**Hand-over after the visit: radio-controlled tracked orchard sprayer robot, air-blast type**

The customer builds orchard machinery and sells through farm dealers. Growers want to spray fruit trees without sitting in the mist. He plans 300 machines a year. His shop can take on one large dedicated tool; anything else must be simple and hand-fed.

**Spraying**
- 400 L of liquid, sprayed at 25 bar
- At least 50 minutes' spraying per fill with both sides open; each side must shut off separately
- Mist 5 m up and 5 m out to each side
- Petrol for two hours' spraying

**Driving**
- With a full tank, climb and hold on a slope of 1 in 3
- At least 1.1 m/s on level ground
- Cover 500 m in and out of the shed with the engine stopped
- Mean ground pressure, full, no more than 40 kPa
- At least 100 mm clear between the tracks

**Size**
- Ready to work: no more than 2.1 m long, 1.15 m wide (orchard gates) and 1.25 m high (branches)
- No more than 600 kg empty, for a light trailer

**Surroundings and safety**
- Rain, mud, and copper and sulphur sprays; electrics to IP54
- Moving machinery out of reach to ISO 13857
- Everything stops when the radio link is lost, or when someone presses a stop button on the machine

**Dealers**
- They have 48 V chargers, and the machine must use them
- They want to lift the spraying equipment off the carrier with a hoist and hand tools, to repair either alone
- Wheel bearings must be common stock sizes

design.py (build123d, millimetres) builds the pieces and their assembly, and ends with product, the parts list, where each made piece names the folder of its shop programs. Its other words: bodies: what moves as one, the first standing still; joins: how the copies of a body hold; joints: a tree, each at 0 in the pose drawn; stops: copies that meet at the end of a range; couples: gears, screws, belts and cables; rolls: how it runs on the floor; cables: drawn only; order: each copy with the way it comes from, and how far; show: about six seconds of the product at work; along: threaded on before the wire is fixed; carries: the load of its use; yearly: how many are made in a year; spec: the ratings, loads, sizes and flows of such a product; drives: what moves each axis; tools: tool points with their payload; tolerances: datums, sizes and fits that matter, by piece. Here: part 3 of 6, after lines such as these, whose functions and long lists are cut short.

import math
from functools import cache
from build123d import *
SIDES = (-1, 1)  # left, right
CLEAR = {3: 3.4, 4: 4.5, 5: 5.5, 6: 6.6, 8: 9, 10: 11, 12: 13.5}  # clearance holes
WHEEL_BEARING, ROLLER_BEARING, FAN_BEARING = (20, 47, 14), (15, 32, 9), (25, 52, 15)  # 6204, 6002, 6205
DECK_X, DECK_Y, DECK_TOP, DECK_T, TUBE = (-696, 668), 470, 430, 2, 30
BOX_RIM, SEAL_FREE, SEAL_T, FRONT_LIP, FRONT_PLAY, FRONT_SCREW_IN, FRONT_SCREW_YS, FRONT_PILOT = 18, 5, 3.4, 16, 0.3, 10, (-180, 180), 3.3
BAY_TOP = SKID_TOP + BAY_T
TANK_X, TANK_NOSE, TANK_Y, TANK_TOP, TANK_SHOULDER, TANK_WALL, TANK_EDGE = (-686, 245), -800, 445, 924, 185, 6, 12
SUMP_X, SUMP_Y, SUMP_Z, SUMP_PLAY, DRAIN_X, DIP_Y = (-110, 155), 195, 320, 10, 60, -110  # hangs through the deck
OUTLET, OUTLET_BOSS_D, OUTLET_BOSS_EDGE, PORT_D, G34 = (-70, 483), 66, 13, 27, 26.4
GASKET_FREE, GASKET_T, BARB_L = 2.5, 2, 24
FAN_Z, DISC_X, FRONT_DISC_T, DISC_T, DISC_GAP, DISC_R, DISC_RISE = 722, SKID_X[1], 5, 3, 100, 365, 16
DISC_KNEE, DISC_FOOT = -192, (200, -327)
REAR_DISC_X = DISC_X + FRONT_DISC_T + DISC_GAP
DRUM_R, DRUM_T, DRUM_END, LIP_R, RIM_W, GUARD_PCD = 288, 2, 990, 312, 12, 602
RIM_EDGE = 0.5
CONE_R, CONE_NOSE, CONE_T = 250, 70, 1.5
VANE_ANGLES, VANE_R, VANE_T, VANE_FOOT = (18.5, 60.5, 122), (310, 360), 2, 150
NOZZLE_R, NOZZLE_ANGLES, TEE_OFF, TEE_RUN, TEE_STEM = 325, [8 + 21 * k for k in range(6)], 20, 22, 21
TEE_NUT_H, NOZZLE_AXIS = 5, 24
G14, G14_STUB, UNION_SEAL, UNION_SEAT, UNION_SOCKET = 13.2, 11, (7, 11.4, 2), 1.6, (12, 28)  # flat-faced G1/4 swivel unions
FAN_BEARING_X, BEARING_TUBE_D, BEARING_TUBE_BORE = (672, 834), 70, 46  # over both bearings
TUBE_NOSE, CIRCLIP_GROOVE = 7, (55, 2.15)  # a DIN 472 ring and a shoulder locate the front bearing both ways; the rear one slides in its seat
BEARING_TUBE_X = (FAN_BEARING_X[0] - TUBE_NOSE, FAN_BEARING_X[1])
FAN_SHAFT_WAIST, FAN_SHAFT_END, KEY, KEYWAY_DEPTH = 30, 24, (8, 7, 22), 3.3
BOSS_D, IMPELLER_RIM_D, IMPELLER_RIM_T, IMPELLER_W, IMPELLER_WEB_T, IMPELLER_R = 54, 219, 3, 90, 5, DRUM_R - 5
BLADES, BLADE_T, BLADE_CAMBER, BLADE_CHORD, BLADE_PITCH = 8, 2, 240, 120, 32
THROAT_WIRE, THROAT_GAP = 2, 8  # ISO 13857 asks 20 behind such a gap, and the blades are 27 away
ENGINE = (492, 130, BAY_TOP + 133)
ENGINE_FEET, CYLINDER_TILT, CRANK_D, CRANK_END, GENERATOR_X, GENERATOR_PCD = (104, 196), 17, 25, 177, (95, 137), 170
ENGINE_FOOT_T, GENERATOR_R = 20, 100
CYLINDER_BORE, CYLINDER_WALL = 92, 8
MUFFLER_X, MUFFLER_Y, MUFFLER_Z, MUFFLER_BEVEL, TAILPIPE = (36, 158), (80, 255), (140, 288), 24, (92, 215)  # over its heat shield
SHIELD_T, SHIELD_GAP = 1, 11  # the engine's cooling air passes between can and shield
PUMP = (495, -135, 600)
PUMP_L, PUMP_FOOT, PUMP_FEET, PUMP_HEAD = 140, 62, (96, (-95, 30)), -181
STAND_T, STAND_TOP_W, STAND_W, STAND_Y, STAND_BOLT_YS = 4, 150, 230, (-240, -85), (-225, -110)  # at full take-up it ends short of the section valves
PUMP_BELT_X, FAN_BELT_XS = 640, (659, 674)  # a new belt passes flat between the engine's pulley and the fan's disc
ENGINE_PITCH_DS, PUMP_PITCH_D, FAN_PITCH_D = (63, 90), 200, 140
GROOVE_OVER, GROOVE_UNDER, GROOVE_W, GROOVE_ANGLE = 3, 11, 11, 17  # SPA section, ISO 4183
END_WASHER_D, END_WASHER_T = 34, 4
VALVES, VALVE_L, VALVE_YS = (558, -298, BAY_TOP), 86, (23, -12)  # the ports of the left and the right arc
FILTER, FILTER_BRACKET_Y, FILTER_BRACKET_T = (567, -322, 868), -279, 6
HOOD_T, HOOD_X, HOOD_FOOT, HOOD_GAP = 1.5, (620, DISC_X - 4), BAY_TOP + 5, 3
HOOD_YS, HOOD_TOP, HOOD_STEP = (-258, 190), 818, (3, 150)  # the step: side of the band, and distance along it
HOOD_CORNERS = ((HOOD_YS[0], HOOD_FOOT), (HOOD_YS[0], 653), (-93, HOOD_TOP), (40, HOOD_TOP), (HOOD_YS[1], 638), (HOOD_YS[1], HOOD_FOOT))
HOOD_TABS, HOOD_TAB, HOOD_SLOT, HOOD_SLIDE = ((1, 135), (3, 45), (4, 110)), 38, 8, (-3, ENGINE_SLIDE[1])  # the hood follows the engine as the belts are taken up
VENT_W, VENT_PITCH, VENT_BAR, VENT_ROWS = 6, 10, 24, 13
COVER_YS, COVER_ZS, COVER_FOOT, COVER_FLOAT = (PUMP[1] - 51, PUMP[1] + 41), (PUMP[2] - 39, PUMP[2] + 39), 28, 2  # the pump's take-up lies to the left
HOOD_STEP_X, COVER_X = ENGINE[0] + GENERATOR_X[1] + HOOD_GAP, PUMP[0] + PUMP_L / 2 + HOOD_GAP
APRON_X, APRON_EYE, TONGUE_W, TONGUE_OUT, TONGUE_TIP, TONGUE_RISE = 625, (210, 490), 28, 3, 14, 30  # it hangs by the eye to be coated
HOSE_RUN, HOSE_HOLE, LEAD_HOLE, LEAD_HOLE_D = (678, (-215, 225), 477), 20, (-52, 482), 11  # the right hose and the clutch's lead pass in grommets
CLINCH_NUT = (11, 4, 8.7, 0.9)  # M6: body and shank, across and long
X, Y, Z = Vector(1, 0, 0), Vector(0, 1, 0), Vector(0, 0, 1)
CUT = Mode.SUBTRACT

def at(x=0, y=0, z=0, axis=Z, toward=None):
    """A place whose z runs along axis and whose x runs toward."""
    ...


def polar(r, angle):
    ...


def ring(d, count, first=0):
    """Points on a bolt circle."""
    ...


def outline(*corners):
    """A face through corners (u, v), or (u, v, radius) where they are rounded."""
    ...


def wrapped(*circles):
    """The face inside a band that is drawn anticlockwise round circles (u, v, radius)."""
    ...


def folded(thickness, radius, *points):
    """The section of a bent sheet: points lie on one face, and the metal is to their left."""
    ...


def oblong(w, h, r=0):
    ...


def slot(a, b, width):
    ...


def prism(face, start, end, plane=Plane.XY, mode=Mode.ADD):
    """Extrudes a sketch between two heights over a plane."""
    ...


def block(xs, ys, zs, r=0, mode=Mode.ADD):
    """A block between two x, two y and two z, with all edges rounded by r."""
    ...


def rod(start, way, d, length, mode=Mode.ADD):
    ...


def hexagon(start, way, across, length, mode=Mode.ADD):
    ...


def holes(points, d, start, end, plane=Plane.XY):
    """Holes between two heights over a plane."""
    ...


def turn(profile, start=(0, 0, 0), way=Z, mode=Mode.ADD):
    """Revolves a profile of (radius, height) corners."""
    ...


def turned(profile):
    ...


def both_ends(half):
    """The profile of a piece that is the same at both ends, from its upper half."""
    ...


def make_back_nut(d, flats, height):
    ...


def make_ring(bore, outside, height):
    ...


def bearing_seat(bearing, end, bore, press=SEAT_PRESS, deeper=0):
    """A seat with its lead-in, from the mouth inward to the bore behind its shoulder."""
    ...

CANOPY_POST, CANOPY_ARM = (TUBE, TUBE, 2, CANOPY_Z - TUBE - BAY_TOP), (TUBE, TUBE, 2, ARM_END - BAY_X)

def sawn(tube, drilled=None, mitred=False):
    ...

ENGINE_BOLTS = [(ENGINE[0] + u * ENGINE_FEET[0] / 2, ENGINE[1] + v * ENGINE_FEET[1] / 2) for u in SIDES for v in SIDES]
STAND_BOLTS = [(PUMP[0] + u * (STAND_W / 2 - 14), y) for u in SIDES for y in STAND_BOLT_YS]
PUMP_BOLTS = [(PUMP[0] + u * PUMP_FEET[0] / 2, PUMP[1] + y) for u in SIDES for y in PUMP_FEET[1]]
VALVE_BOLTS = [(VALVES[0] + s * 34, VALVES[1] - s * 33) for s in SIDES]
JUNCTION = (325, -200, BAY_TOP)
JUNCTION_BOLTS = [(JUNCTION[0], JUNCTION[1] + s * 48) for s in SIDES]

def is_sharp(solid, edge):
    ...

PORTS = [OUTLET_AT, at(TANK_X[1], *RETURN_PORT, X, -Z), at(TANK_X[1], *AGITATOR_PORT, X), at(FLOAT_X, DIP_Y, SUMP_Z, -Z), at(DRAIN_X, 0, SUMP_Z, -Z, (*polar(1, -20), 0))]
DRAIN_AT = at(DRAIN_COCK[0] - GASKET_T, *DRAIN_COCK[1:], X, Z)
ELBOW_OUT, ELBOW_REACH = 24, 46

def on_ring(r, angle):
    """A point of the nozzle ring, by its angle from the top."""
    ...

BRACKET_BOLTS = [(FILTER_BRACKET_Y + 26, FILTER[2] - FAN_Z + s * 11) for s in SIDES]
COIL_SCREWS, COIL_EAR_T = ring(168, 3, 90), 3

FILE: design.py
@cache
def make_floor_vane():
    """Shuts the outlet toward the ground, and has a drain hole."""
    w, z = VANE_FOOT, -DRUM_R - 4
    with BuildPart() as piece:
        prism(folded(VANE_T, VANE_T, (6 - DISC_R, DISC_KNEE + 3), (-w, z), (w, z), (DISC_R - 6, DISC_KNEE + 3)), 0, DISC_GAP)
        holes([(0, DISC_GAP / 2)], 12, -z - VANE_T, -z, Plane.XZ)
    return piece.part


CONE_INSIDE = [(BEARING_TUBE_D / 2 + 0.2, 0), (CONE_NOSE, 0), (CONE_R, DISC_GAP - 2), (CONE_R + 16, DISC_GAP - 2)]
CONE_BEND = 8


@cache
def make_air_cone():
    """Turns the air outward; drawn from its nose, with z toward the front disc."""
    with BuildPart() as piece:
        revolve(Plane.XZ * folded(CONE_T, CONE_BEND, *CONE_INSIDE[::-1]), Axis.Z)
    return piece.part


DRUM_L = DRUM_END - REAR_DISC_X - DISC_T


def make_drum():
    return make_ring(2 * DRUM_R, 2 * (DRUM_R + DRUM_T), DRUM_L)


GUARD_BOLTS = ring(GUARD_PCD, 6, 15)


@cache
def make_drum_lip():
    with BuildPart() as piece:
        rod((0, 0, 0), Z, 2 * LIP_R, DISC_T)
        holes([(0, 0)], 2 * DRUM_R - 2, 0, DISC_T)
        holes(GUARD_BOLTS, CLEAR[6], 0, DISC_T)
    return piece.part


def make_drum_rim():
    """The turned-back edge of the lip: a hoop of round-edged flat bar."""
    return turned([(LIP_R + u * DRUM_T, v * RIM_W, RIM_EDGE) for u, v in ((0, 0), (1, 0), (1, 1), (0, 1))])


WIRE = 3


@cache
def make_fan_guard():
    """Welded wire, gaps of 10; the wires are drawn square"""
    with BuildPart() as piece:
        rod((0, 0, 0), Z, 96, 2 * WIRE)
        for p in GUARD_BOLTS:
            prism(slot((0, 0), p, 5), 0, WIRE)
            rod((*p, 0), Z, 16, WIRE)
        add([Pos(0, 0, WIRE - 0.5) * make_ring(2 * r, 2 * (r + WIRE), WIRE) for r in range(58, DRUM_R, 13)])
        holes(GUARD_BOLTS, CLEAR[6], 0, WIRE)
    return piece.part


@cache
def make_throat_guard():
    """Keeps fingers that come through the outlet from the blades. Welded wire, drawn square"""
    first = BEARING_TUBE_D / 2 + THROAT_GAP - 1
    with BuildPart() as piece:
        with PolarLocations(0, 8):
            block((first, DRUM_R + 1), (-2, 2), (0, 4))
        rod((0, 0, 0), Z, 2 * DRUM_R, 4, Mode.INTERSECT)
        add([Pos(0, 0, 1) * make_ring(2 * r, 2 * (r + THROAT_WIRE), THROAT_WIRE) for r in range(round(first) + 1, DRUM_R, THROAT_WIRE + THROAT_GAP)])
    return piece.part


BEARING_TUBE_L, FAN_SPAN = BEARING_TUBE_X[1] - BEARING_TUBE_X[0], FAN_BEARING_X[1] - FAN_BEARING_X[0]
TUBE_OUTSIDE = [(BEARING_TUBE_D / 2 - 1, BEARING_TUBE_L / 2), (BEARING_TUBE_D / 2, BEARING_TUBE_L / 2 - 1)]
TUBE_INSIDE = bearing_seat(FAN_BEARING, BEARING_TUBE_L / 2, BEARING_TUBE_BORE, 0, TUBE_NOSE)
CIRCLIP_Z = TUBE_NOSE - BEARING_TUBE_L / 2


@cache
def make_bearing_tube():
    d, width = CIRCLIP_GROOVE
    with BuildPart() as piece:
        turn(both_ends(TUBE_INSIDE[::-1] + TUBE_OUTSIDE))
        holes([(0, 0)], d, CIRCLIP_Z - width, CIRCLIP_Z)
    return piece.part


@cache
def make_circlip():
    """DIN 472 52 x 2, as it sits in its groove."""
    r, t = CIRCLIP_GROOVE[0] / 2, 2
    with BuildPart() as piece:
        rod((0, 0, 0), Z, 2 * r, t)
        holes([(1, 0)], 2 * r - 7.4, 0, t)
        for s in SIDES:
            rod((*polar(r - 3.6, s * 25), 0), Z, 6.4, t)
        block((0, r), (-7.5, 7.5), (0, t), mode=CUT)
        holes([polar(r - 3.9, s * 25) for s in SIDES], 2.5, 0, t)
    return piece.part


FAN_SHAFT_HALF = FAN_SPAN / 2 + 34
FAN_JOURNAL = FAN_BEARING[0] + 0.01  # the middle of k6, for the inner rings
FAN_SHAFT_OUTSIDE = [(FAN_SHAFT_END / 2 - 1, FAN_SHAFT_HALF), (FAN_SHAFT_END / 2, FAN_SHAFT_HALF - 1), (FAN_SHAFT_END / 2, FAN_SPAN / 2 - 1), (FAN_JOURNAL / 2, FAN_SPAN / 2 - 2),
                     (FAN_JOURNAL / 2, FAN_SPAN / 2 - FAN_BEARING[2]), (FAN_SHAFT_WAIST / 2, FAN_SPAN / 2 - FAN_BEARING[2])]
KEY_AT, KEY_DEPTH, END_TAP_8 = FAN_SPAN / 2 + 16, 4, 20
FAN_HUB_L, FAN_HUB_BORE = 35, FAN_SHAFT_END + 0.05


@cache
def make_fan_shaft():
    """The same at both ends: bearing seat, keyed end and an M8 thread."""
    w, _, length = KEY
    with BuildPart() as piece:
        turn(both_ends([(0, FAN_SHAFT_HALF - END_TAP_8), (4, FAN_SHAFT_HALF - END_TAP_8), (4, FAN_SHAFT_HALF), *FAN_SHAFT_OUTSIDE]))
        for s in SIDES:
            prism(slot((0, s * KEY_AT - (length - w) / 2), (0, s * KEY_AT + (length - w) / 2), w), FAN_SHAFT_END / 2 - KEY_DEPTH, FAN_SHAFT_END, Plane.YZ, CUT)
    return piece.part


def keyed_bore(d, start, end):
    """A bore with its ISO 773 keyway toward +x."""
    holes([(0, 0)], d, start, end)
    block((0, d / 2 + KEYWAY_DEPTH), (-KEY[0] / 2, KEY[0] / 2), (start, end), mode=CUT)


BOSS_OUTSIDE = [(BOSS_D / 2 - 3, FAN_HUB_L), (BOSS_D / 2 - 2, FAN_HUB_L - 1), (BOSS_D / 2 - 2, 22), (BOSS_D / 2, 22)]
BOSS_FOOT = [(BOSS_D / 2, 3), (16.5, 3), (16.5, 0)]


@cache
def make_impeller_boss():
    with BuildPart() as piece:
        turn([(0, FAN_HUB_L), *BOSS_OUTSIDE, *BOSS_FOOT, (0, 0)])
        keyed_bore(FAN_HUB_BORE, 0, FAN_HUB_L)
    return piece.part


def make_impeller_web():
    return make_ring(BOSS_D - 3.7, IMPELLER_RIM_D - 2 * IMPELLER_RIM_T - 0.4, IMPELLER_WEB_T)


def make_impeller_rim():
    return make_ring(IMPELLER_RIM_D - 2 * IMPELLER_RIM_T, IMPELLER_RIM_D, IMPELLER_W)


def blade_edge(radius, steps=8):
    """Where a cylinder about the fan's axis crosses the blade: arc length along the camber, and span."""
    mid, points = BLADE_CAMBER + BLADE_T / 2, []
    for k in range(steps + 1):
        u = BLADE_CHORD * (k / steps - 0.5)
        along, up = mid * math.sin(u / mid), mid * (1 - math.cos(u / mid)) + BLADE_T / 2
        across = along * math.cos(math.radians(BLADE_PITCH)) + up * math.sin(math.radians(BLADE_PITCH))
        points.append((u, math.sqrt(radius ** 2 - across ** 2)))
    return points


BLADE_ROOT, BLADE_TIP = blade_edge(IMPELLER_RIM_D / 2 + 0.05), blade_edge(IMPELLER_R)


@cache
def make_fan_blade():
    """Rolled sheet, with its span along y; the edges are square to the sheet."""
    mid = BLADE_CAMBER + BLADE_T / 2

    def rim(r):
        def lay(points):
            return [(r * math.sin(u / mid), v, BLADE_CAMBER + BLADE_T - r * math.cos(u / mid)) for u, v in points]

        def between(a, b):
            return [(a[0] + (b[0] - a[0]) * k / 4, a[1] + (b[1] - a[1]) * k / 4) for k in range(5)]
        sides = (BLADE_ROOT, between(BLADE_ROOT[-1], BLADE_TIP[-1]), BLADE_TIP[::-1], between(BLADE_TIP[0], BLADE_ROOT[0]))
        return [Edge.make_spline(lay(side), parameters=list(range(len(side)))) for side in sides]
    walls = [Face.make_surface_from_curves(a, b) for a, b in zip(rim(BLADE_CAMBER - 3), rim(BLADE_CAMBER + BLADE_T + 3))]
    with BuildPart() as sheet:
        with BuildSketch(Plane.XZ):
            with Locations((0, BLADE_CAMBER + BLADE_T)):
                Circle(BLADE_CAMBER + BLADE_T)
                Circle(BLADE_CAMBER, mode=CUT)
            Rectangle(BLADE_CHORD + 20, 60, mode=Mode.INTERSECT)
        extrude(amount=-IMPELLER_R - 10)
    with BuildPart() as piece:
        add(min(sheet.part.solid().split(Shell(walls), Keep.ALL), key=lambda s: s.bounding_box().size.Y))
    return piece.part


@cache
def make_end_washer():
    return make_ring(CLEAR[8], END_WASHER_D, END_WASHER_T)


def groove(z, pitch_d):
    """The corners of a V groove, from its +z side."""
    r, slope = pitch_d / 2, math.tan(math.radians(GROOVE_ANGLE))
    top, floor = GROOVE_W / 2 + GROOVE_OVER * slope, GROOVE_W / 2 - GROOVE_UNDER * slope
    return [(r + GROOVE_OVER, z + top), (r - GROOVE_UNDER, z + floor), (r - GROOVE_UNDER, z - floor), (r + GROOVE_OVER, z - top)]


CLUTCH_X = FAN_BEARING_X[0]


@cache
def make_clutch_pulley():
    """Pulley, armature and hub, drawn engaged, from the face of the front bearing."""
    r, (a, b) = FAN_PITCH_D / 2 + GROOVE_OVER, (x - CLUTCH_X for x in FAN_BELT_XS)
    with BuildPart() as piece:
        turn([(0, 0), (16.5, 0), (16.5, -TUBE_NOSE - 1.5), (57, -TUBE_NOSE - 1.5), (57, b + 9), (r, b + 9), *groove(b, FAN_PITCH_D), *groove(a, FAN_PITCH_D), (r, a - 8.5), (44, a - 8.5), (44, -28, 2), (24, -28), (22, -FAN_HUB_L), (0, -FAN_HUB_L)])
        keyed_bore(FAN_HUB_BORE, -FAN_HUB_L, 0)
    return piece.part


@cache
def make_clutch_coil():
    with BuildPart() as piece:
        rod((0, 0, 0), -Z, 113, DISC_X - BEARING_TUBE_X[0] + 1)
        for p in COIL_SCREWS:
            prism(slot((0, 0), p, 18), -COIL_EAR_T, 0)
        holes([(0, 0)], BEARING_TUBE_D + 0.1, -DISC_GAP, 0)
        holes([(0, 0)], BEARING_TUBE_D + 12, -5, 0)  # clears the weld
        holes(COIL_SCREWS, CLEAR[5], -COIL_EAR_T, 0)
    return piece.part


PULLEY_X = (ENGINE[0] + GENERATOR_X[1] - 5, FAN_BELT_XS[1] + 10)
PULLEY_L, PULLEY_RECESS, PULLEY_HUB, PULLEY_BORE = PULLEY_X[1] - PULLEY_X[0], (36, 13), 40, CRANK_D + 0.05
PULLEY_GROOVES = [(x - PULLEY_X[0], ENGINE_PITCH_DS[1]) for x in FAN_BELT_XS[::-1]] + [(PUMP_BELT_X - PULLEY_X[0], ENGINE_PITCH_DS[0])]
PULLEY_RS = [d / 2 + GROOVE_OVER for d in ENGINE_PITCH_DS]
PULLEY_STEPS = (PULLEY_GROOVES[2][0] - 9, PULLEY_GROOVES[2][0] + 10)

@cache
def make_engine_pulley():
    (small, large), (first, second), (recess, depth) = PULLEY_RS, PULLEY_STEPS, PULLEY_RECESS
    with BuildPart() as piece:
        turn([(0, PULLEY_L - depth), (recess / 2, PULLEY_L - depth), (recess / 2, PULLEY_L), (large, PULLEY_L), *groove(*PULLEY_GROOVES[0]), *groove(*PULLEY_GROOVES[1]), (large, second), (small, second),
              *groove(*PULLEY_GROOVES[2]), (small, first), (PULLEY_HUB / 2, first), (PULLEY_HUB / 2, 0), (0, 0)])
        keyed_bore(PULLEY_BORE, 0, PULLEY_L)
    return piece.part


@cache
def make_belt(a, b):
    """An XPA belt round two pitch circles (y, z, radius)."""
    slope, half = math.tan(math.radians(GROOVE_ANGLE)), GROOVE_W / 2
    path = (Plane.YZ * wrapped(a, b)).outer_wire()
    start = path.edges().filter_by(GeomType.LINE)[0]
    out = (start @ 0.5 - Vector(0, (a[0] + b[0]) / 2, (a[1] + b[1]) / 2))
    out = (out - (start % 0.5) * out.dot(start % 0.5)).normalized()
    section = outline((2.5, half + 2.5 * slope), (-6.5, half - 6.5 * slope), (-6.5, 6.5 * slope - half), (2.5, -half - 2.5 * slope))
    with BuildPart() as piece:
        sweep(Plane(start @ 0.5, x_dir=out, z_dir=start % 0.5) * section, path)
    return piece.part


@cache
def make_tee(ways):
    """Crimped hose tee or elbow; its G1/4 stem runs along z through the front disc."""
    with BuildPart() as piece:
        turn([(0, -TEE_OFF - 8), (7, -TEE_OFF - 8, 3), (7, -7), (0, -7)])
        hexagon((0, 0, -7), Z, 17, 7)
        rod((0, 0, 0), Z, G14, TEE_STEM)
        for s in ways:
            turn([(0, 0), (6, 0), (6, 8), (8.5, 9), (8.5, TEE_RUN), (0, TEE_RUN)], (0, 0, -TEE_OFF), X * s)
        for s in ways:
            turn([(0, 0), (3, 0), (3, TEE_RUN - 11), (6.5, TEE_RUN - 11), (6.5, TEE_RUN), (0, TEE_RUN)], (0, 0, -TEE_OFF), X * s, CUT)
        holes([(0, 0)], 7, -TEE_OFF - 3, TEE_STEM)
    return piece.part


# Unions are drawn from the end of the male thread that they seal on

UNION_COLLAR = [(UNION_SEAL[1] / 2, UNION_SEAT), (UNION_SEAL[1] / 2, UNION_SEAT + 2), (4.5, UNION_SEAT + 2), (4.5, 8)]


@cache
def make_union_nut():
    with BuildPart() as piece:
        add(Pos(0, 0, 2 - G14_STUB) * make_back_nut(9.2, 17, G14_STUB + 4))
        holes([(0, 0)], G14, -G14_STUB, UNION_SEAT + 2)
    return piece.part


@cache
def make_union_seal():
    """Pressed by a fifth."""
    return Pos(0, 0, UNION_SEAT - UNION_SEAL[2]) * make_ring(*UNION_SEAL)


@cache
def make_hose_tail():
    """With a nose that keeps its seal, and the ferrule that is swaged on the hose; its barbs are left out"""
    (floor, end), nose = UNION_SOCKET, UNION_SEAL[0] / 2
    return turned([(2.5, 0.4), (nose, 0.4), (nose, UNION_SEAT), *UNION_COLLAR, (7.5, 8), (8.5, 9), (8.5, end), (6.5, end), (6.5, floor), (4, floor), (4, end), (2.5, end)])


@cache
def make_nozzle():
    """Brass roll-over nozzle body with a drip stop; it is aimed along +y before its nut is tightened. Its swirl core is left out"""
    with BuildPart() as piece:
        turn([(0, UNION_SEAT), *UNION_COLLAR, (6.5, 8), (6.5, 12), (10, 13), (10, 34), (7, 35), (7, 39), (0, 39)])
        turn([(0, -24), (4, -24), (6, -20), (6, 22), (7.5, 22), (7.5, 34), (0, 34)], (0, 0, NOZZLE_AXIS), Y)
        holes([(0, 0)], 6, 0, NOZZLE_AXIS + 3)
        rod((0, 0, NOZZLE_AXIS), Y, 5, 34, CUT)
    return piece.part


@cache
def make_nozzle_cap():
    """It holds the disc, whose hole of 0.8 is drawn wider"""
    with BuildPart() as piece:
        turn([(7.5, 26), (10.5, 26), (10.5, 36), (8, 38), (3, 38), (1, 37), (1, 34), (7.5, 34)])
        holes(ring(23, 8), 4, 26, 38)
    return piece.part


def bends(corners, straight=0, radius=math.inf, share=0.5):
    """Start, corner and end of the widest bends that the corners of a line allow, up to a radius; its ends stay straight."""
    points, found, last = [Vector(p) for p in corners], [], Vector(corners[0])
    for k in range(1, len(points) - 1):
        before, p, after = points[k - 1:k + 2]
        reach = min((p - last).length - (straight if k == 1 else 1), (after - p).length - straight if k == len(points) - 2 else (after - p).length * share,
                    radius * math.tan(math.radians((p - before).get_angle(after - p)) / 2))
        last = p + (after - p).normalized() * reach
        found.append((p + (before - p).normalized() * reach, p, last))
    return found


RIB_PITCH = 8


def hose(bore, outside, corners, straight, share=0.5, ribbed=False):
    """Ribbed, its spiral is drawn as rings"""
    edges, last = [], Vector(corners[0])
    for a, p, b in bends(corners, straight, share=share):
        edges += [Edge.make_line(last, a), Edge.make_tangent_arc(a, p - a, b)]
        last = b
    path = Wire([*edges, Edge.make_line(last, corners[-1])])
    with BuildPart() as piece:
        with BuildSketch(Plane(corners[0], z_dir=Vector(corners[1]) - Vector(corners[0]))):
            Circle(outside / 2)
            Circle(bore / 2, mode=CUT)
        sweep(path=path)
        if ribbed:
            for edge in edges[1:]:
                shares = [(k + 0.5) / count for count in [int(edge.length / RIB_PITCH)] for k in range(count)]
                if shares:
                    add([Plane(edge @ u, z_dir=edge % u) * Pos(0, 0, -1.5) * make_ring(outside - 2.4, outside + 4, 3) for u in shares], mode=CUT)
    return piece.part


def tee_at(angle):
    u, v = on_ring(NOZZLE_R, angle)
    out = Vector(0, *polar(1, 90 - angle))
    return at(DISC_X, u, FAN_Z + v, X, out.cross(X))


def point(place, x=0, y=0, z=0):
    return (place * Pos(x, y, z)).position


def way_of(place, x=0, y=0, z=0):
    return point(place, x, y, z) - place.position


@cache
def make_ring_hose():
    """From one tee to the next, in the place of the first."""
    step, inset = tee_at(0).inverse() * tee_at(NOZZLE_ANGLES[1] - NOZZLE_ANGLES[0]), TEE_RUN - 11
    corner = NOZZLE_R * math.tan(math.radians(NOZZLE_ANGLES[1] - NOZZLE_ANGLES[0]) / 2)
    return hose(8, 13, [(inset, 0, -TEE_OFF), (corner, 0, -TEE_OFF), point(step, -inset, 0, -TEE_OFF)], 12)


# Engine and generator, drawn about the crank's axis

CYLINDER_AT = at(10, 0, 0, (0, *polar(1, CYLINDER_TILT)), X)


@cache
def make_engine_block():
    base = BAY_TOP - ENGINE[2]
    with BuildPart() as piece:
        prism(outline((-80, base + 10), (80, base + 10), (80, -70), (105, -40, 30), (105, 105, 45), (-105, 105, 45), (-105, -40, 30), (-80, -70)), -95, GENERATOR_X[0], Plane.YZ)
        prism(oblong(140, ENGINE_FEET[1] + 34, 12), base, base + ENGINE_FOOT_T)
        with Locations(CYLINDER_AT):
            rod((0, 0, 60), Z, CYLINDER_BORE + 2 * CYLINDER_WALL, 160)
        for z in range(120, 210, 13):
            prism(oblong(136, 128, 20), z, z + 4, Plane(CYLINDER_AT))
        prism(oblong(138, 122, 18), 210, 255, Plane(CYLINDER_AT))
        rod((-95, -112, -50), X, 62, 130)  # starter boss
        turn([(0, 0), (11, 0), (11, 46), (13, 46), (13, 52), (5, 53), (5, 62, 2), (0, 62)], (80, 75, -88), (0, 1, 0.8))  # oil filler and dipstick
        hexagon((12, ENGINE_FEET[1] / 2 + 17, base + 10), Y, 13, 7)  # oil drain plug
        for y, z in ((82, base + 28), (107, -22), (107, 45)):  # bolts of the crankcase cover
            rod((72, y, z), X, 15, 17)
            hexagon((89, y, z), X, 11, 6)
        with Locations(CYLINDER_AT):
            block((64, 104), (-8, 22), (196, 250), 6)  # exhaust port
            rod((-20, -55, 232), (-0.4, -1, 0), 18, 34)  # spark plug and its cap
            block((-52, 52), (58, 68), (150, 246), 3)  # air baffle under the fins
        block((-30, -4), (100, 172), (154, 157))  # governor's bracket
        block((-30, -4), (100, 104), (80, 157))
        hexagon((-17, 160, 157), Z, 10, 8)
        holes([(0, 0)], 32.2, -95, GENERATOR_X[0], Plane.YZ)
        holes([(0, 0)], 150, -60, 60, Plane.YZ)
        holes([(x - ENGINE[0], y - ENGINE[1]) for x, y in ENGINE_BOLTS], CLEAR[10], base, base + ENGINE_FOOT_T)
        holes(ring(GENERATOR_PCD, 4, 45), 8, GENERATOR_X[0] - 20, GENERATOR_X[0], Plane.YZ)
    return piece.part


@cache
def make_crankshaft():
    """With its webs, flywheel and key, along z."""
    shoulder = GENERATOR_X[0] + 7
    with BuildPart() as piece:
        turn([(0, -165), (100, -165), (100, -110), (16, -110), (16, -59.8), (70, -59.8), (70, -25), (16, -25), (16, 25), (70, 25), (70, 59.8), (16, 59.8), (16, shoulder),
              (CRANK_D / 2, shoulder), (CRANK_D / 2, CRANK_END), (4, CRANK_END), (4, CRANK_END - 24), (0, CRANK_END - 24)])
        block((8.5, CRANK_D / 2 + 3), (-KEY[0] / 2, KEY[0] / 2), (shoulder + 2, CRANK_END - 3))
    return piece.part


@cache
def make_engine_shroud():
    """Blower housing and recoil starter."""
    with BuildPart() as piece:
        turn([(0, 222), (92, 222, 22), (98, 190), (128, 190, 25), (128, 95), (104, 95), (104, 170), (0, 170)], way=-X)
        with Locations(*[at(-214, *p, -X, (0, *p)) for p in ring(110, 16)]):
            block((-22, 22), (-3.5, 3.5), (0, 10), mode=CUT)
        rod((-205, 60, 55), (0, 0.75, 0.66), 22, 65)
        rod((-205, 85, 124), (0, 0.66, -0.75), 24, 70)  # pull handle
    return piece.part


RESERVE_OUT = Vector(-88, 50, 124)  # the end of the hose tail under the engine's tank


@cache
def make_engine_tank():
    with BuildPart() as piece:
        block((-170, 92), (-150, 70), (134, 282), 32)
        block((-176, 98), (-156, 74), (196, 199))  # seam
        turn([(0, 0), (34, 0), (34, 24, 6), (0, 24)], (-60, -40, 280))
        for x in (-80, 60):
            block((x, x + 20), (-50, 50), (105, 140))
        rod(RESERVE_OUT, -Y, 7, 20)
        rod(RESERVE_OUT - Vector(0, 20, 6), Z, 12, 20)
    return piece.part


def muffler_shell(inset, mode=Mode.ADD):
    (front, rear), (inner, outer), (floor, top) = ((a + inset, b - inset) for a, b in (MUFFLER_X, MUFFLER_Y, MUFFLER_Z))
    bevel = MUFFLER_BEVEL - 0.6 * inset
    with BuildPart(mode=Mode.PRIVATE) as shell:
        prism(outline((front, floor, 6), (rear, floor, 6), (rear, top - bevel, 14), (rear - bevel, top, 14), (front + bevel, top, 14), (front, top - bevel, 14)), -outer, -inner, Plane.XZ)
        fillet(shell.faces().sort_by(Axis.Y)[-1].edges(), 5)
    add(shell.part, mode=mode)


SHIELD_SCREWS = [(TAILPIPE[0] + u, MUFFLER_Y[1], TAILPIPE[1] + v) for u, v in ring(66, 3, 180)]


@cache
def make_muffler():
    """The can, with its pipe from the cylinder head, its outlet hood, and the posts that carry its shield."""
    (x, z), face, inset = TAILPIPE, MUFFLER_Y[1], SHIELD_T + SHIELD_GAP
    with BuildPart() as piece:
        muffler_shell(inset)
        turn([(0, -inset), (14, -inset), (14, 1), (26, 1), (26, 14, 8), (0, 14)], (x, face, z), Y)
        block((x, x + 34), (face + 1, face + 12), (z - 16, z + 16))
        block((x + 26, x + 34), (face + 2, face + 11), (z - 15, z + 15), mode=CUT)
        for p in SHIELD_SCREWS:
            rod(Vector(p) - Y * inset, Y, 8, SHIELD_GAP)
        rod((x, 205, MUFFLER_Z[0] + inset), -Z, 30, 86)  # exhaust pipe
        with Locations(CYLINDER_AT):
            block((70, 104), (-16, -8), (196, 250))  # its flange
        hexagon(point(CYLINDER_AT, 95, -16, 242), way_of(CYLINDER_AT, y=-1), 12, 9)
        add(make_engine_block(), mode=CUT)
    return piece.part


@cache
def make_muffler_shield():
    """Aluminised sheet, open below and vented above and outboard; toward the nozzle hoses it is shut."""
    (front, rear), (inner, face), (floor, top) = MUFFLER_X, MUFFLER_Y, MUFFLER_Z
    with BuildPart() as piece:
        muffler_shell(0)
        muffler_shell(SHIELD_T, CUT)
        block((front + 7, rear - 7), (inner + 7, face - 7), (floor, floor + SHIELD_T), mode=CUT)
        holes([TAILPIPE], 36, -face, SHIELD_T - face, Plane.XZ)
        for first, last, z in (*((132, 146, z) for z in range(178, 250, 14)), (60, 134, 152), (62, 80, 164), (112, 136, 164)):
            prism(slot((first, z), (last, z), 5), -face, SHIELD_T - face, Plane.XZ, CUT)
        with Locations(*[(x, y, top) for x in (72, 97, 122) for y in (120, 170, 220)]):
            block((-4, 4), (-16, 16), (-2 * SHIELD_T, 0), mode=CUT)
        for p in SHIELD_SCREWS:
            turn([(0, 0), (5, 0), (5, 4, 3), (0, 4)], p, Y)
    return piece.part


@cache
def make_air_cleaner():
    with BuildPart() as piece:
        hood = Pos(-116, 182.5) * oblong(132, 145, 22)
        prism(hood, 150, 264)
        extrude(Plane.XY.offset(264) * hood, 22, taper=35)
        fillet([e for e in piece.edges() if e.center().Z > 263 and is_sharp(piece.part, e)], 5)
        for z in (188, 212, 236):
            block((-183, -179), (190, 228), (z, z + 12), mode=CUT)  # vents
        block((-184, -48), (108, 257), (160, 170))
        block((-182, -106), (180, 256), (52, 165), 6)
        turn([(0, 0), (9, 0), (14, 8), (14, 12), (0, 12)], (-116, 182, 286))
        rod((-128, 256, 104), -Y, 16, 4, CUT)
        hexagon((-128, 252, 104), Y, 8, 3)
        block((-186, -150), (255, 268), (70, 76), 2)  # choke lever
    return piece.part


@cache
def make_carburettor():
    """With its throttle servo."""
    with BuildPart() as piece:
        rod((-106, 215, 74), X, 40, 48)
        block((-100, -66), (196, 240), (44, 100), 4)
        turn([(0, 0), (24, 0), (24, 30, 6), (7, 30), (7, 38), (0, 38)], (-84, 218, 46), -Z)
        block((-98, -68), (198, 232), (100, 134), 3)
        add([make_engine_block(), make_air_cleaner()], mode=CUT)
    return piece.part


FUEL_PUMP = Vector(-78, 131, -8)
SELECTOR_L, SELECTOR_TAIL = 28, 22
SELECTOR = FUEL_PUMP + Vector(0, SELECTOR_L / 2, -12)


@cache
def make_fuel_pump():
    """The crankcase's pulses work it, and it lifts the fuel from the side tank"""
    with BuildPart() as piece:
        block((FUEL_PUMP.X - 17, FUEL_PUMP.X + 17), (105, FUEL_PUMP.Y), (FUEL_PUMP.Z - 22, FUEL_PUMP.Z + 22), 4)
    return piece.part


@cache
def make_fuel_selector():
    """A change-over cock on the pump's inlet. It opens one tank or none, so that the upper cannot run into the lower"""
    with BuildPart() as piece:
        rod((0, -SELECTOR_L / 2, 0), Y, 16, SELECTOR_L)
        block((-4, 4), (SELECTOR_L / 2, SELECTOR_L / 2 + 3), (-24, 4))  # lever
        for way in (-Z, -X):  # from the side tank, and from the engine's
            rod((0, 0, 0), way, 7, SELECTOR_TAIL)
    return piece.part


@cache
def make_valve_cover():
    def rim(share):
        return outline(*((s * u * share, v * share, 14) for s in SIDES for u, v in ((29, -54), (63, 20), (32, 54))[::s]))
    with BuildPart() as piece:
        prism(rim(1), 255, 260)
        extrude(Plane.XY.offset(260) * rim(0.86), 20, taper=15)
        prism(rim(0.56), 278, 280, mode=CUT)
        rod((0, 0, 278), Z, 22, 3)
        hexagon((0, 0, 281), Z, 14, 6)
    return piece.part


@cache
def make_ignition_box():
    with BuildPart() as piece:
        block((-228, -166), (140, 200), (-54, 44), 10)
        block((-186, -170), (100, 145), (-20, 20))
        rod((-197, 200, 12), Y, 30, 5)
        add(make_engine_shroud(), mode=CUT)
    return piece.part


@cache
def make_generator_stator():
    a, b = GENERATOR_X
    with BuildPart() as piece:
        turn([(69, a), (GENERATOR_R, a), (GENERATOR_R, b, 5), (22, b), (22, b - 4), (69, b - 4)])
        holes(ring(GENERATOR_PCD, 4, 45), CLEAR[8], a, b)
        holes(ring(GENERATOR_PCD, 4, 45), 15, b - 10, b)
    return piece.part


@cache
def make_generator_rotor():
    with BuildPart() as piece:
        rod((0, 0, GENERATOR_X[0] + 7), Z, 136, PULLEY_X[0] - ENGINE[0] - GENERATOR_X[0] - 7)
        keyed_bore(PULLEY_BORE, *GENERATOR_X)
    return piece.part


# Pump, drawn about its crank's axis

SUCTION, SUCTION_WAY = Vector(0, PUMP_HEAD - 12, -13), Vector(0.72, -0.68, -0.1).normalized()
SUCTION_REACH, COCK_XS, COCK_Z, COCK_REACH, RETURN_Z, RETURN_X = 52, (-21, 63), 32, 36, 60, -108
PUMP_SHAFT, PUMP_SHAFT_END = 24, 160


@cache
def make_pump_case():
    with BuildPart() as piece:
        block((-PUMP_L / 2, PUMP_L / 2), (-62, 62), (-52, 62), 22)
        block((-62, 62), (PUMP_HEAD + 31, -40), (-34, 30))
        block((-48, 48), (PUMP_HEAD + 45, -75), (5, 31), mode=CUT)  # well of the packing glands
        prism(Pos(0, sum(PUMP_FEET[1]) / 2) * oblong(PUMP_FEET[0] + 28, PUMP_FEET[1][1] - PUMP_FEET[1][0] + 30, 8), -PUMP_FOOT, 10 - PUMP_FOOT)
        block((-30, 30), (-105, 30), (10 - PUMP_FOOT, -30))
        rod((-86, 0, 0), X, 74, 172)
        rod((0, 0, 60), Z, 26, 14)  # oil filler
        holes([(0, 0)], 25.2, -78, 86, Plane.YZ)
        holes([(0, 0)], 80, -55, 55, Plane.YZ)
        holes([(x - PUMP[0], y - PUMP[1]) for x, y in PUMP_BOLTS], 8, -PUMP_FOOT, 16 - PUMP_FOOT)
    return piece.part


@cache
def make_pump_crank():
    with BuildPart() as piece:
        turn([(0, -76), (12.5, -76), (12.5, -54.8), (24, -54.8), (24, 54.8), (12.5, 54.8), (12.5, 118), (PUMP_SHAFT / 2, 118), (PUMP_SHAFT / 2, PUMP_SHAFT_END), (0, PUMP_SHAFT_END)])
        block((8, PUMP_SHAFT / 2 + 3), (-KEY[0] / 2, KEY[0] / 2), (122, PUMP_SHAFT_END - 3))
    return piece.part


@cache
def make_pump_pulley():
    """Its web is plain, with no opening that could catch a finger."""
    r, z = PUMP_PITCH_D / 2 + GROOVE_OVER, PUMP_BELT_X - PUMP[0]
    with BuildPart() as piece:
        turn([(0, z + 9), (22, z + 9), (22, z + 3), (84, z + 3), (84, z + 9), (r, z + 9), *groove(z, PUMP_PITCH_D), (r, z - 9), (84, z - 9), (84, z - 3), (22, z - 3), (22, 118), (0, 118)])
        keyed_bore(PUMP_SHAFT, 118, z + 9)
        rod((0, 0, 129), Y, 8, 22, CUT)
    return piece.part


@cache
def make_pump_head():
    """Suction chamber, cylinders, pressure manifold and two cocks, with their passages."""
    y = PUMP_HEAD
    with BuildPart() as piece:
        block((-60, 60), (y - 22, y + 31), (-22, 24))
        turn(both_ends([(0, 92), (13, 92), (14, 80), (25, 40)]), SUCTION, X)
        turn(both_ends([(0, 96), (14, 96), (14, 84), (17, 84)]), (0, y, COCK_Z), X)
        for x in (-42, 42):
            rod((x, y - 27, -36), Z, 9, 84)  # tie bolts
            block((x - 9, x + 9), (y - 34, y), (COCK_Z - 4, COCK_Z + 10))
            for z in (-38, COCK_Z + 10):
                hexagon((x, y - 27, z), Z, 13, 5)
        for s in SIDES:
            hexagon(SUCTION + X * (s * 84), X * s, 24, 10)  # plugs
            hexagon((s * 60, y + 18, 10), X * s, 13, 5)
        rod((0, y, COCK_Z), Z, 30, 26)
        rod((-75, y, COCK_Z), Z, 30, 42)
        rod((71, y, COCK_Z), Z, 12, 20)
        hexagon((RETURN_X + 14, y, RETURN_Z), -X, 22, 14)
        rod((-75, y, RETURN_Z), -X, 13, -RETURN_X - 75 + BARB_L)
        rod(SUCTION, SUCTION_WAY, 19, SUCTION_REACH + BARB_L)
        rod(SUCTION, SUCTION_WAY, 32, SUCTION_REACH)
        for x in COCK_XS:
            rod((x, y, COCK_Z), -Y, G14, COCK_REACH)
            hexagon((x, y - 12, COCK_Z), -Y, 18, COCK_REACH - G14_STUB - 12)
        rod(SUCTION, SUCTION_WAY, 14, 90, CUT)
        rod(SUCTION - X * 30, X, 20, 60, CUT)
        rod((-78, y, COCK_Z), X, 12, 156, CUT)
        for x in (-22, 0, 22):
            rod((x, y - 4, SUCTION.Z), Z, 10, COCK_Z - SUCTION.Z, CUT)
        rod((-75, y, COCK_Z), Z, 9, RETURN_Z - COCK_Z + 5, CUT)
        rod((-75, y, RETURN_Z), -X, 8, 70, CUT)
        for x in COCK_XS:
            rod((x, y, COCK_Z), -Y, 5, 80, CUT)
    return piece.part


@cache
def make_air_chamber():
    return turned([(0, 0), (14, 0), (35, 8, 6), (35, 102, 18), (0, 106)])


@cache
def make_regulator():
    with BuildPart() as piece:
        turn([(0, 0), (17, 0), (17, 16), (12, 18), (12, 62), (5, 64), (5, 84), (0, 84)])
        block((-20, -14), (-6, 6), (10, 70))  # relief lever
    return piece.part


@cache
def make_regulator_knob():
    with BuildPart() as piece:
        turn([(5, -12), (18, -12), (18, -6), (8, -6), (8, 0), (26, 2), (26, 20, 7), (0, 21), (0, 0), (5, 0)])
        holes(ring(60, 6), 16, 0, 22)
    return piece.part


@cache
def make_pressure_gauge():
    with BuildPart() as piece:
        turn([(0, -12), (25, -12), (26, 12), (22, 12), (22, 9), (0, 9)], (0, 0, 26), -Y)
        rod((0, 0, 0), Z, 12, 4)
        block((-1, 1), (-10.5, -9), (22, 44))  # hand
        with Locations(at(0, -9, 26, -Y)):
            with PolarLocations(0, 10, -45, 300):
                block((17, 21), (-0.4, 0.4), (-0.3, 0), mode=CUT)
    return piece.part


@cache
def make_cock_lever():
    with BuildPart() as piece:
        rod((0, 0, 0), Z, 8, 5)
        prism(wrapped((0, 0, 6), (0, -26, 4)), 5, 9)
    return piece.part


STAND_H = PUMP[2] - PUMP_FOOT - BAY_TOP


@cache
def make_pump_stand():
    a, b, h = STAND_W / 2, STAND_TOP_W / 2 - STAND_T, STAND_H - STAND_T
    with BuildPart() as piece:
        prism(folded(STAND_T, STAND_T, (-a, 0), (-b, 0), (-b, h), (b, h), (b, 0), (a, 0)), PUMP[1] - STAND_Y[1], PUMP[1] - STAND_Y[0], Plane.XZ)
        holes([(x - PUMP[0], y - PUMP[1]) for x, y in STAND_BOLTS + PUMP_BOLTS], CLEAR[8], 0, STAND_H)
    return piece.part


VALVE_PORT_Z, VALVE_PORT_X = 24, 24


@cache
def make_section_valves():
    """The inlet lies below the pump's cock and faces the same way; a solenoid valve opens the way to each arc."""
    inlet = (0, -VALVE_L / 2 - G14_STUB, VALVE_PORT_Z)
    with BuildPart() as piece:
        block((-VALVE_PORT_X, VALVE_PORT_X), (-VALVE_L / 2, VALVE_L / 2), (0, 40))
        for x, y in VALVE_BOLTS:
            prism(slot((0, y - VALVES[1]), (x - VALVES[0], y - VALVES[1]), 16), 0, 4)
        rod(inlet, Y, G14, G14_STUB)
        for y in VALVE_YS:
            rod((0, y, VALVE_PORT_Z), X, G14, VALVE_PORT_X + G14_STUB)
            rod((0, y, VALVE_PORT_Z), X, 6, 60, CUT)
            turn([(0, 40), (15, 40), (15, 76, 3), (5, 76), (5, 82), (0, 82)], (0, y, 0))
        rod(inlet, Y, 7, VALVE_L, CUT)
        holes([(x - VALVES[0], y - VALVES[1]) for x, y in VALVE_BOLTS], CLEAR[5], 0, 4)
    return piece.part


@cache
def make_junction_box():
    with BuildPart() as piece:
        prism(oblong(24, 116, 6), 0, 4)
        block((-30, 30), (-38, 38), (0, 48), 5)
        holes([(0, y - JUNCTION[1]) for _, y in JUNCTION_BOLTS], CLEAR[5], 0, 4)
    return piece.part


FILTER_IN, FILTER_OUT, FILTER_OUT_WAY = -70, Vector(74, 0, 0), Vector(0.1, -0.75, -0.65).normalized()
FILTER_BACK, FILTER_SCREW = FILTER_BRACKET_Y - FILTER[1], 16


@cache
def make_filter_head():
    with BuildPart() as piece:
        turn([(0, 22), (30, 22, 4), (30, -26), (0, -26)])
        turn([(0, FILTER_IN - BARB_L), (9.5, FILTER_IN - BARB_L), (9.5, FILTER_IN), (14, FILTER_IN), (14, -62), (21, -62), (21, -40), (16, -40), (16, 40), (21, 40), (21, 60), (14, 60), (14, 88, 10), (0, 88)], way=X)
        for start in (-60, 41):
            for y, z in ring(42, 8, 22.5):
                rod((start, y, z), X, 5, 18)  # ribs of the union nuts
        rod(FILTER_OUT, FILTER_OUT_WAY, 19, 20 + BARB_L)
        block((-25, 25), (20, FILTER_BACK), (-10, 10))
        holes([(s * FILTER_SCREW, 0) for s in SIDES], 6, -FILTER_BACK, 16 - FILTER_BACK, Plane.XZ)
        rod((-12, 0, 0), -X, 14, 100, CUT)
        rod((-18, 0, 3), -Z, 12, 30, CUT)
        rod((0, 0, 0), X, 14, FILTER_OUT.X + 3, CUT)
        rod((4, 0, 3), -Z, 12, 30, CUT)
        rod(FILTER_OUT, FILTER_OUT_WAY, 13, 60, CUT)
    return piece.part


@cache
def make_filter_bowl():
    with BuildPart() as piece:
        turn([(30, -21.5), (41, -21.5), (41, -48), (35, -50), (33, -128, 6), (0, -128), (0, -125), (30, -125, 3), (32, -50), (32, -26), (30, -26)])
        with PolarLocations(0, 12, 15):
            block((40, 42.5), (-1.5, 1.5), (-46, -24))  # grip ribs
    return piece.part


@cache
def make_filter_screen():
    with BuildPart() as piece:
        turn([(9, -26), (9, -30), (22, -38), (22, -125), (24, -125), (24, -37), (11, -29), (11, -26)], (3, 0, 0))
        with Locations((3, 0, 0)):
            with PolarLocations(0, 6):
                for z in (-118, -78):
                    block((15, 30), (-8, 8), (z, z + 35), mode=CUT)
    return piece.part


@cache
def make_filter_bracket():
    reach = FILTER[0] - DISC_X
    with BuildPart() as piece:
        prism(folded(FILTER_BRACKET_T, FILTER_BRACKET_T, (reach - 30, 0), (0, 0), (0, 38)), -20, 20)
        holes([(reach + s * FILTER_SCREW, 0) for s in SIDES], CLEAR[6], -FILTER_BRACKET_T, 0, Plane.XZ)
        holes([(y - FILTER_BRACKET_Y, z + FAN_Z - FILTER[2]) for y, z in BRACKET_BOLTS], CLEAR[6], -FILTER_BRACKET_T, 0, Plane.YZ)
    return piece.part


# Hoses are drawn where they lie. Those under pressure bend no tighter than 45, and the spiral ones no tighter than 60

UNIONS = {**{f"{name} cock": at(PUMP[0] + x, PUMP[1] + PUMP_HEAD - COCK_REACH, PUMP[2] + COCK_Z, -Y) for name, x in zip(("agitator", "spray"), COCK_XS)},
          "agitator": PORTS[2] * Pos(0, 0, GASKET_T + 9 + G14_STUB),
          "inlet": at(VALVES[0], VALVES[1] - VALVE_L / 2 - G14_STUB, VALVES[2] + VALVE_PORT_Z, -Y),
          **{f"{side} valve": at(VALVES[0] + VALVE_PORT_X + G14_STUB, VALVES[1] + y, VALVES[2] + VALVE_PORT_Z, X) for side, y in zip(("left", "right"), VALVE_YS)}}
# The start and the way of each end
HOSE_ENDS = {
    "outlet": (point(PORTS[0], ELBOW_REACH, 0, ELBOW_OUT), X),
    "dip": (point(PORTS[0], z=-20), Y),
    "sump": (point(PORTS[4], ELBOW_REACH, 0, ELBOW_OUT), way_of(PORTS[4], 1)),
    "drain": (point(DRAIN_AT, z=-20), -X),
    "filter in": (Vector(FILTER) + X * FILTER_IN, -X),
    "filter out": (Vector(FILTER) + FILTER_OUT + FILTER_OUT_WAY * 20, FILTER_OUT_WAY),
    "suction": (Vector(PUMP) + SUCTION + SUCTION_WAY * SUCTION_REACH, SUCTION_WAY),
    "regulator": (Vector(PUMP) + Vector(RETURN_X, PUMP_HEAD, RETURN_Z), -X),
    "return": (point(PORTS[1], ELBOW_REACH, 0, ELBOW_OUT), -Z),
    **{name: (point(place, z=UNION_SOCKET[0]), way_of(place, z=1)) for name, place in UNIONS.items()},
    **{f"arc {s}": (point(tee_at(s * NOZZLE_ANGLES[-1]), s * (TEE_RUN - 11), 0, -TEE_OFF), way_of(tee_at(s * NOZZLE_ANGLES[-1]), s)) for s in SIDES}}


def laid_hose(bore, outside, first, through, last, straight, leads, **more):
    (a, a_way), (b, b_way) = HOSE_ENDS[first], HOSE_ENDS[last]
    return hose(bore, outside, [a, a + a_way * leads[0], *through, b + b_way * leads[1], b], straight + 1, **more)


def pressure_hose(first, through, last, leads, **more):
    return laid_hose(8, 13, first, through, last, UNION_SOCKET[1] - UNION_SOCKET[0], leads, **more)


def make_tank_hose():
    return laid_hose(19, 26, "outlet", [(150, -473, 462), (285, -456, 472), (375, -405, 575), (400, -385, 765)], "filter in", BARB_L, (70, 92), ribbed=True)


DIP_MOUTH = Vector(OUTLET[0], DIP_Y, SUMP_Z + TANK_WALL + 8)


def make_dip_hose():
    """Draws from the sump's floor"""
    return hose(19, 26, [HOSE_ENDS["dip"][0], (OUTLET[0], DIP_Y, OUTLET[1]), DIP_MOUTH], BARB_L + 1)


def make_drain_hose():
    """Leads the sump to the cock at the rear"""
    return laid_hose(19, 26, "sump", [], "drain", BARB_L, (150, 120))


def make_suction_hose():
    return laid_hose(19, 26, "filter out", [(672, -410, 700), (668, -432, 566)], "suction", BARB_L, (75, 50), share=0.66, ribbed=True)


def make_return_hose():
    return laid_hose(13, 18, "regulator", [(272, -215, 690)], "return", BARB_L, (95, 85), ribbed=True)


def make_agitator_hose():
    return pressure_hose("agitator cock", [(PUMP[0] + COCK_XS[0], -431, 500)], "agitator", (67, 75))


def make_valve_hose():
    """A wide loop outside the suction hose"""
    return pressure_hose("spray cock", [], "inlet", (67, 67))


def make_left_hose():
    return pressure_hose("left valve", [], "arc -1", (73, 32), share=0.7)


def make_right_hose():
    x, ys, z = HOSE_RUN
    return pressure_hose("right valve", [(x, y, z) for y in ys], "arc 1", (x - HOSE_ENDS["right valve"][0].X, 85))


@cache
def make_hose_clip(d):
    with BuildPart() as piece:
        rod((0, 0, 0), Z, d + 1.6, 9)
        rod((-9, d / 2 + 3.5, 4.5), X, 7, 18)
        holes([(0, 0)], d, 0, 9)
    return piece.part


# Belt guard, drawn where it stands

def on_band(side, distance):
    """A place on the inner face of a side of the hood's band, at x = 0; y points outward, and z back along the band."""
    start, end = (Vector(0, *p) for p in HOOD_CORNERS[side:side + 2])
    way = (end - start).normalized()
    return at(*(start + way * distance), -way, X)


HOOD_BOLTS = [(round(p.Y + sum(HOOD_SLIDE) / 2), round(p.Z) - FAN_Z) for tab in HOOD_TABS for p in [point(on_band(*tab), y=HOOD_T + HOOD_TAB / 2)]]  # on the fan's disc
SHELF_YS = [y + s * COVER_FOOT for s, y in zip(SIDES, COVER_YS)]
COVER_BOLTS = [((COVER_X + HOOD_X[0]) / 2, y + s * (COVER_FOOT / 2 + HOOD_T)) for s, y in zip(SIDES, COVER_YS)]
HOSE_FALL = (HOSE_ENDS["right valve"][0].Z - HOSE_RUN[2]) / (HOSE_RUN[1][0] - HOSE_ENDS["right valve"][0].Y)
HOSE_GROMMETS = [at(HOSE_RUN[0], y + s * HOOD_T, HOSE_RUN[2] + round(HOSE_FALL * max(HOSE_RUN[1][0] - y, 0)), Y * s) for s, y in zip(SIDES, HOOD_YS)]


def hood_step():
    """From here on the hood lies behind the generator, whose face shuts its front."""
    front, rear, end = HOOD_X[0], HOOD_STEP_X, HOOD_FOOT - HOOD_TOP
    prism(outline((front, 0), (rear, 0, 5), (rear, end), (front, end)), -HOOD_T, 1.2 * GENERATOR_R, Plane(on_band(*HOOD_STEP) * Plane.XZ.location), CUT)


@cache
def make_hood_band():
    """Shut all round, to hold a belt that breaks; the bay plate is its floor."""
    with BuildPart() as piece:
        prism(folded(HOOD_T, HOOD_T, *HOOD_CORNERS), *HOOD_X, Plane.YZ)
        hood_step()
        for tab, (y, v) in zip(HOOD_TABS, HOOD_BOLTS):
            prism(folded(HOOD_T, HOOD_T, (HOOD_X[1], 0), (DISC_X, 0), (DISC_X, HOOD_TAB)), -HOOD_TAB / 2, HOOD_TAB / 2, Plane(on_band(*tab)))
            fillet(piece.edges(Select.LAST).filter_by(Axis.X).sort_by(Axis((0, 0, 0), way_of(on_band(*tab), y=1)))[-2:], 5)
            prism(slot(*((y - slide, FAN_Z + v) for slide in HOOD_SLIDE), HOOD_SLOT), DISC_X - HOOD_T, DISC_X, Plane.YZ, CUT)
        for x, y, z in (place.position for place in HOSE_GROMMETS):
            prism(slot((x, z), (x, BAY_TOP), HOSE_HOLE), -y - HOOD_T, HOOD_T - y, Plane.XZ, CUT)
    return piece.part

@cache
def make_hood_front():
    """Welded into the band. Its slots let the clutch's cooling air in, and its notches are open downward, so that the hood lifts off."""
    (left, right), (shelf, top), (_, y, z), r = COVER_YS, COVER_ZS, ENGINE, GENERATOR_R + HOOD_GAP
    edge = SHELF_YS[0] - HOOD_GAP
    inside = outline(HOOD_CORNERS[0], *((*p, HOOD_T) for p in HOOD_CORNERS[1:-1]), HOOD_CORNERS[-1])
    with BuildPart() as piece:
        prism(Face(inside.outer_wire().offset_2d(-0.2)), HOOD_X[0], HOOD_X[0] + HOOD_T, Plane.YZ)
        notch = outline((edge, BAY_TOP), (edge, shelf, 1), (left, shelf, 2 * HOOD_T), (left, top, HOOD_T), (right, top, HOOD_T), (right, shelf, 2 * HOOD_T), (y - r, shelf, 5), (y - r, z), (y + r, z), (y + r, BAY_TOP))
        prism(notch, *HOOD_X, Plane.YZ, CUT)
        holes([(y, z)], 2 * r, *HOOD_X, Plane.YZ)
        hood_step()
        for row in range(VENT_ROWS):
            v = (row - VENT_ROWS // 2) * VENT_PITCH
            ends = (VENT_BAR + VENT_W) / 2, round(math.sqrt((FAN_PITCH_D - VENT_W) ** 2 / 4 - v ** 2))
            for s in SIDES:
                prism(slot(*((s * u, FAN_Z + v) for u in ends), VENT_W), *HOOD_X, Plane.YZ, CUT)
    return piece.part


@cache
def make_shaft_cover():
    """Welded to the hood's front; with the apron's shelf it shuts in the pump's shaft and its pulley's set screw."""
    (left, right), (shelf, top) = COVER_YS, COVER_ZS
    with BuildPart() as piece:
        prism(folded(HOOD_T, HOOD_T, (SHELF_YS[0], shelf), (left, shelf), (left, top), (right, top), (right, shelf), (SHELF_YS[1], shelf)), COVER_X, HOOD_X[0], Plane.YZ)
        for x, y in COVER_BOLTS:
            prism(slot((x - COVER_FLOAT, y), (x + COVER_FLOAT, y), CLEAR[6]), shelf, top, mode=CUT)
    return piece.part


@cache
def make_belt_apron():
    """Its forked tongues lie under the engine's rear washers, so it slides with the engine and keeps its gap to the generator."""
    (_, y, z), shelf, seat = ENGINE, COVER_ZS[0], BAY_TOP + ENGINE_FOOT_T
    right, top = ENGINE_BOLTS[-1][1] + TONGUE_OUT + TONGUE_W / 2, shelf - 2 * HOOD_T
    heel = HOOD_FOOT - 2 * HOOD_T * math.tan(math.radians(45 + TONGUE_RISE / 2))
    knee = APRON_X - (seat - heel) / math.tan(math.radians(TONGUE_RISE))
    with BuildPart() as piece:
        prism(outline((SHELF_YS[0], HOOD_FOOT, 3), (right, HOOD_FOOT), (right, seat, 5), (y, z), (0, z, 20), (SHELF_YS[1] + 6, top, 3), (SHELF_YS[0], top)), APRON_X - HOOD_T, APRON_X, Plane.YZ)
        for centre, d in (((y, z), 2 * (GENERATOR_R + HOOD_GAP)), (LEAD_HOLE, LEAD_HOLE_D), (APRON_EYE, CLEAR[5])):
            holes([centre], d, APRON_X - HOOD_T, APRON_X, Plane.YZ)
        prism(folded(HOOD_T, HOOD_T, (APRON_X, seat), (APRON_X, shelf), (COVER_X, shelf)), *(-v for v in SHELF_YS), Plane.XZ)
        holes(COVER_BOLTS, CLINCH_NUT[2], top, shelf)
        for s, (u, v) in zip(SIDES, ENGINE_BOLTS[2:]):
            tip, w = u - TONGUE_TIP, CLEAR[10] / 2
            prism(folded(HOOD_T, HOOD_T, (tip, seat), (knee, seat), (APRON_X, heel), (APRON_X, HOOD_FOOT + HOOD_T)), *(e * TONGUE_W / 2 - v - s * TONGUE_OUT for e in SIDES), Plane.XZ)
            for fork in (slot((tip, v), (u, v), 2 * w), outline((tip, v - w - 2), (tip + w + 2, v), (tip, v + w + 2))):
                prism(fork, seat, seat + HOOD_T, mode=CUT)
    return piece.part


# Canopy

POST_SCREWS = [(s * 6, z) for s in SIDES for z in (-14, -40)]  # from the top of the post


@cache
def make_canopy_post():
    with BuildPart() as piece:
        add(sawn(CANOPY_POST))
        holes([(x, z + CANOPY_POST[3] / 2) for x, z in POST_SCREWS], FRONT_PILOT, -TUBE, 0, Plane.XZ)
    return piece.part
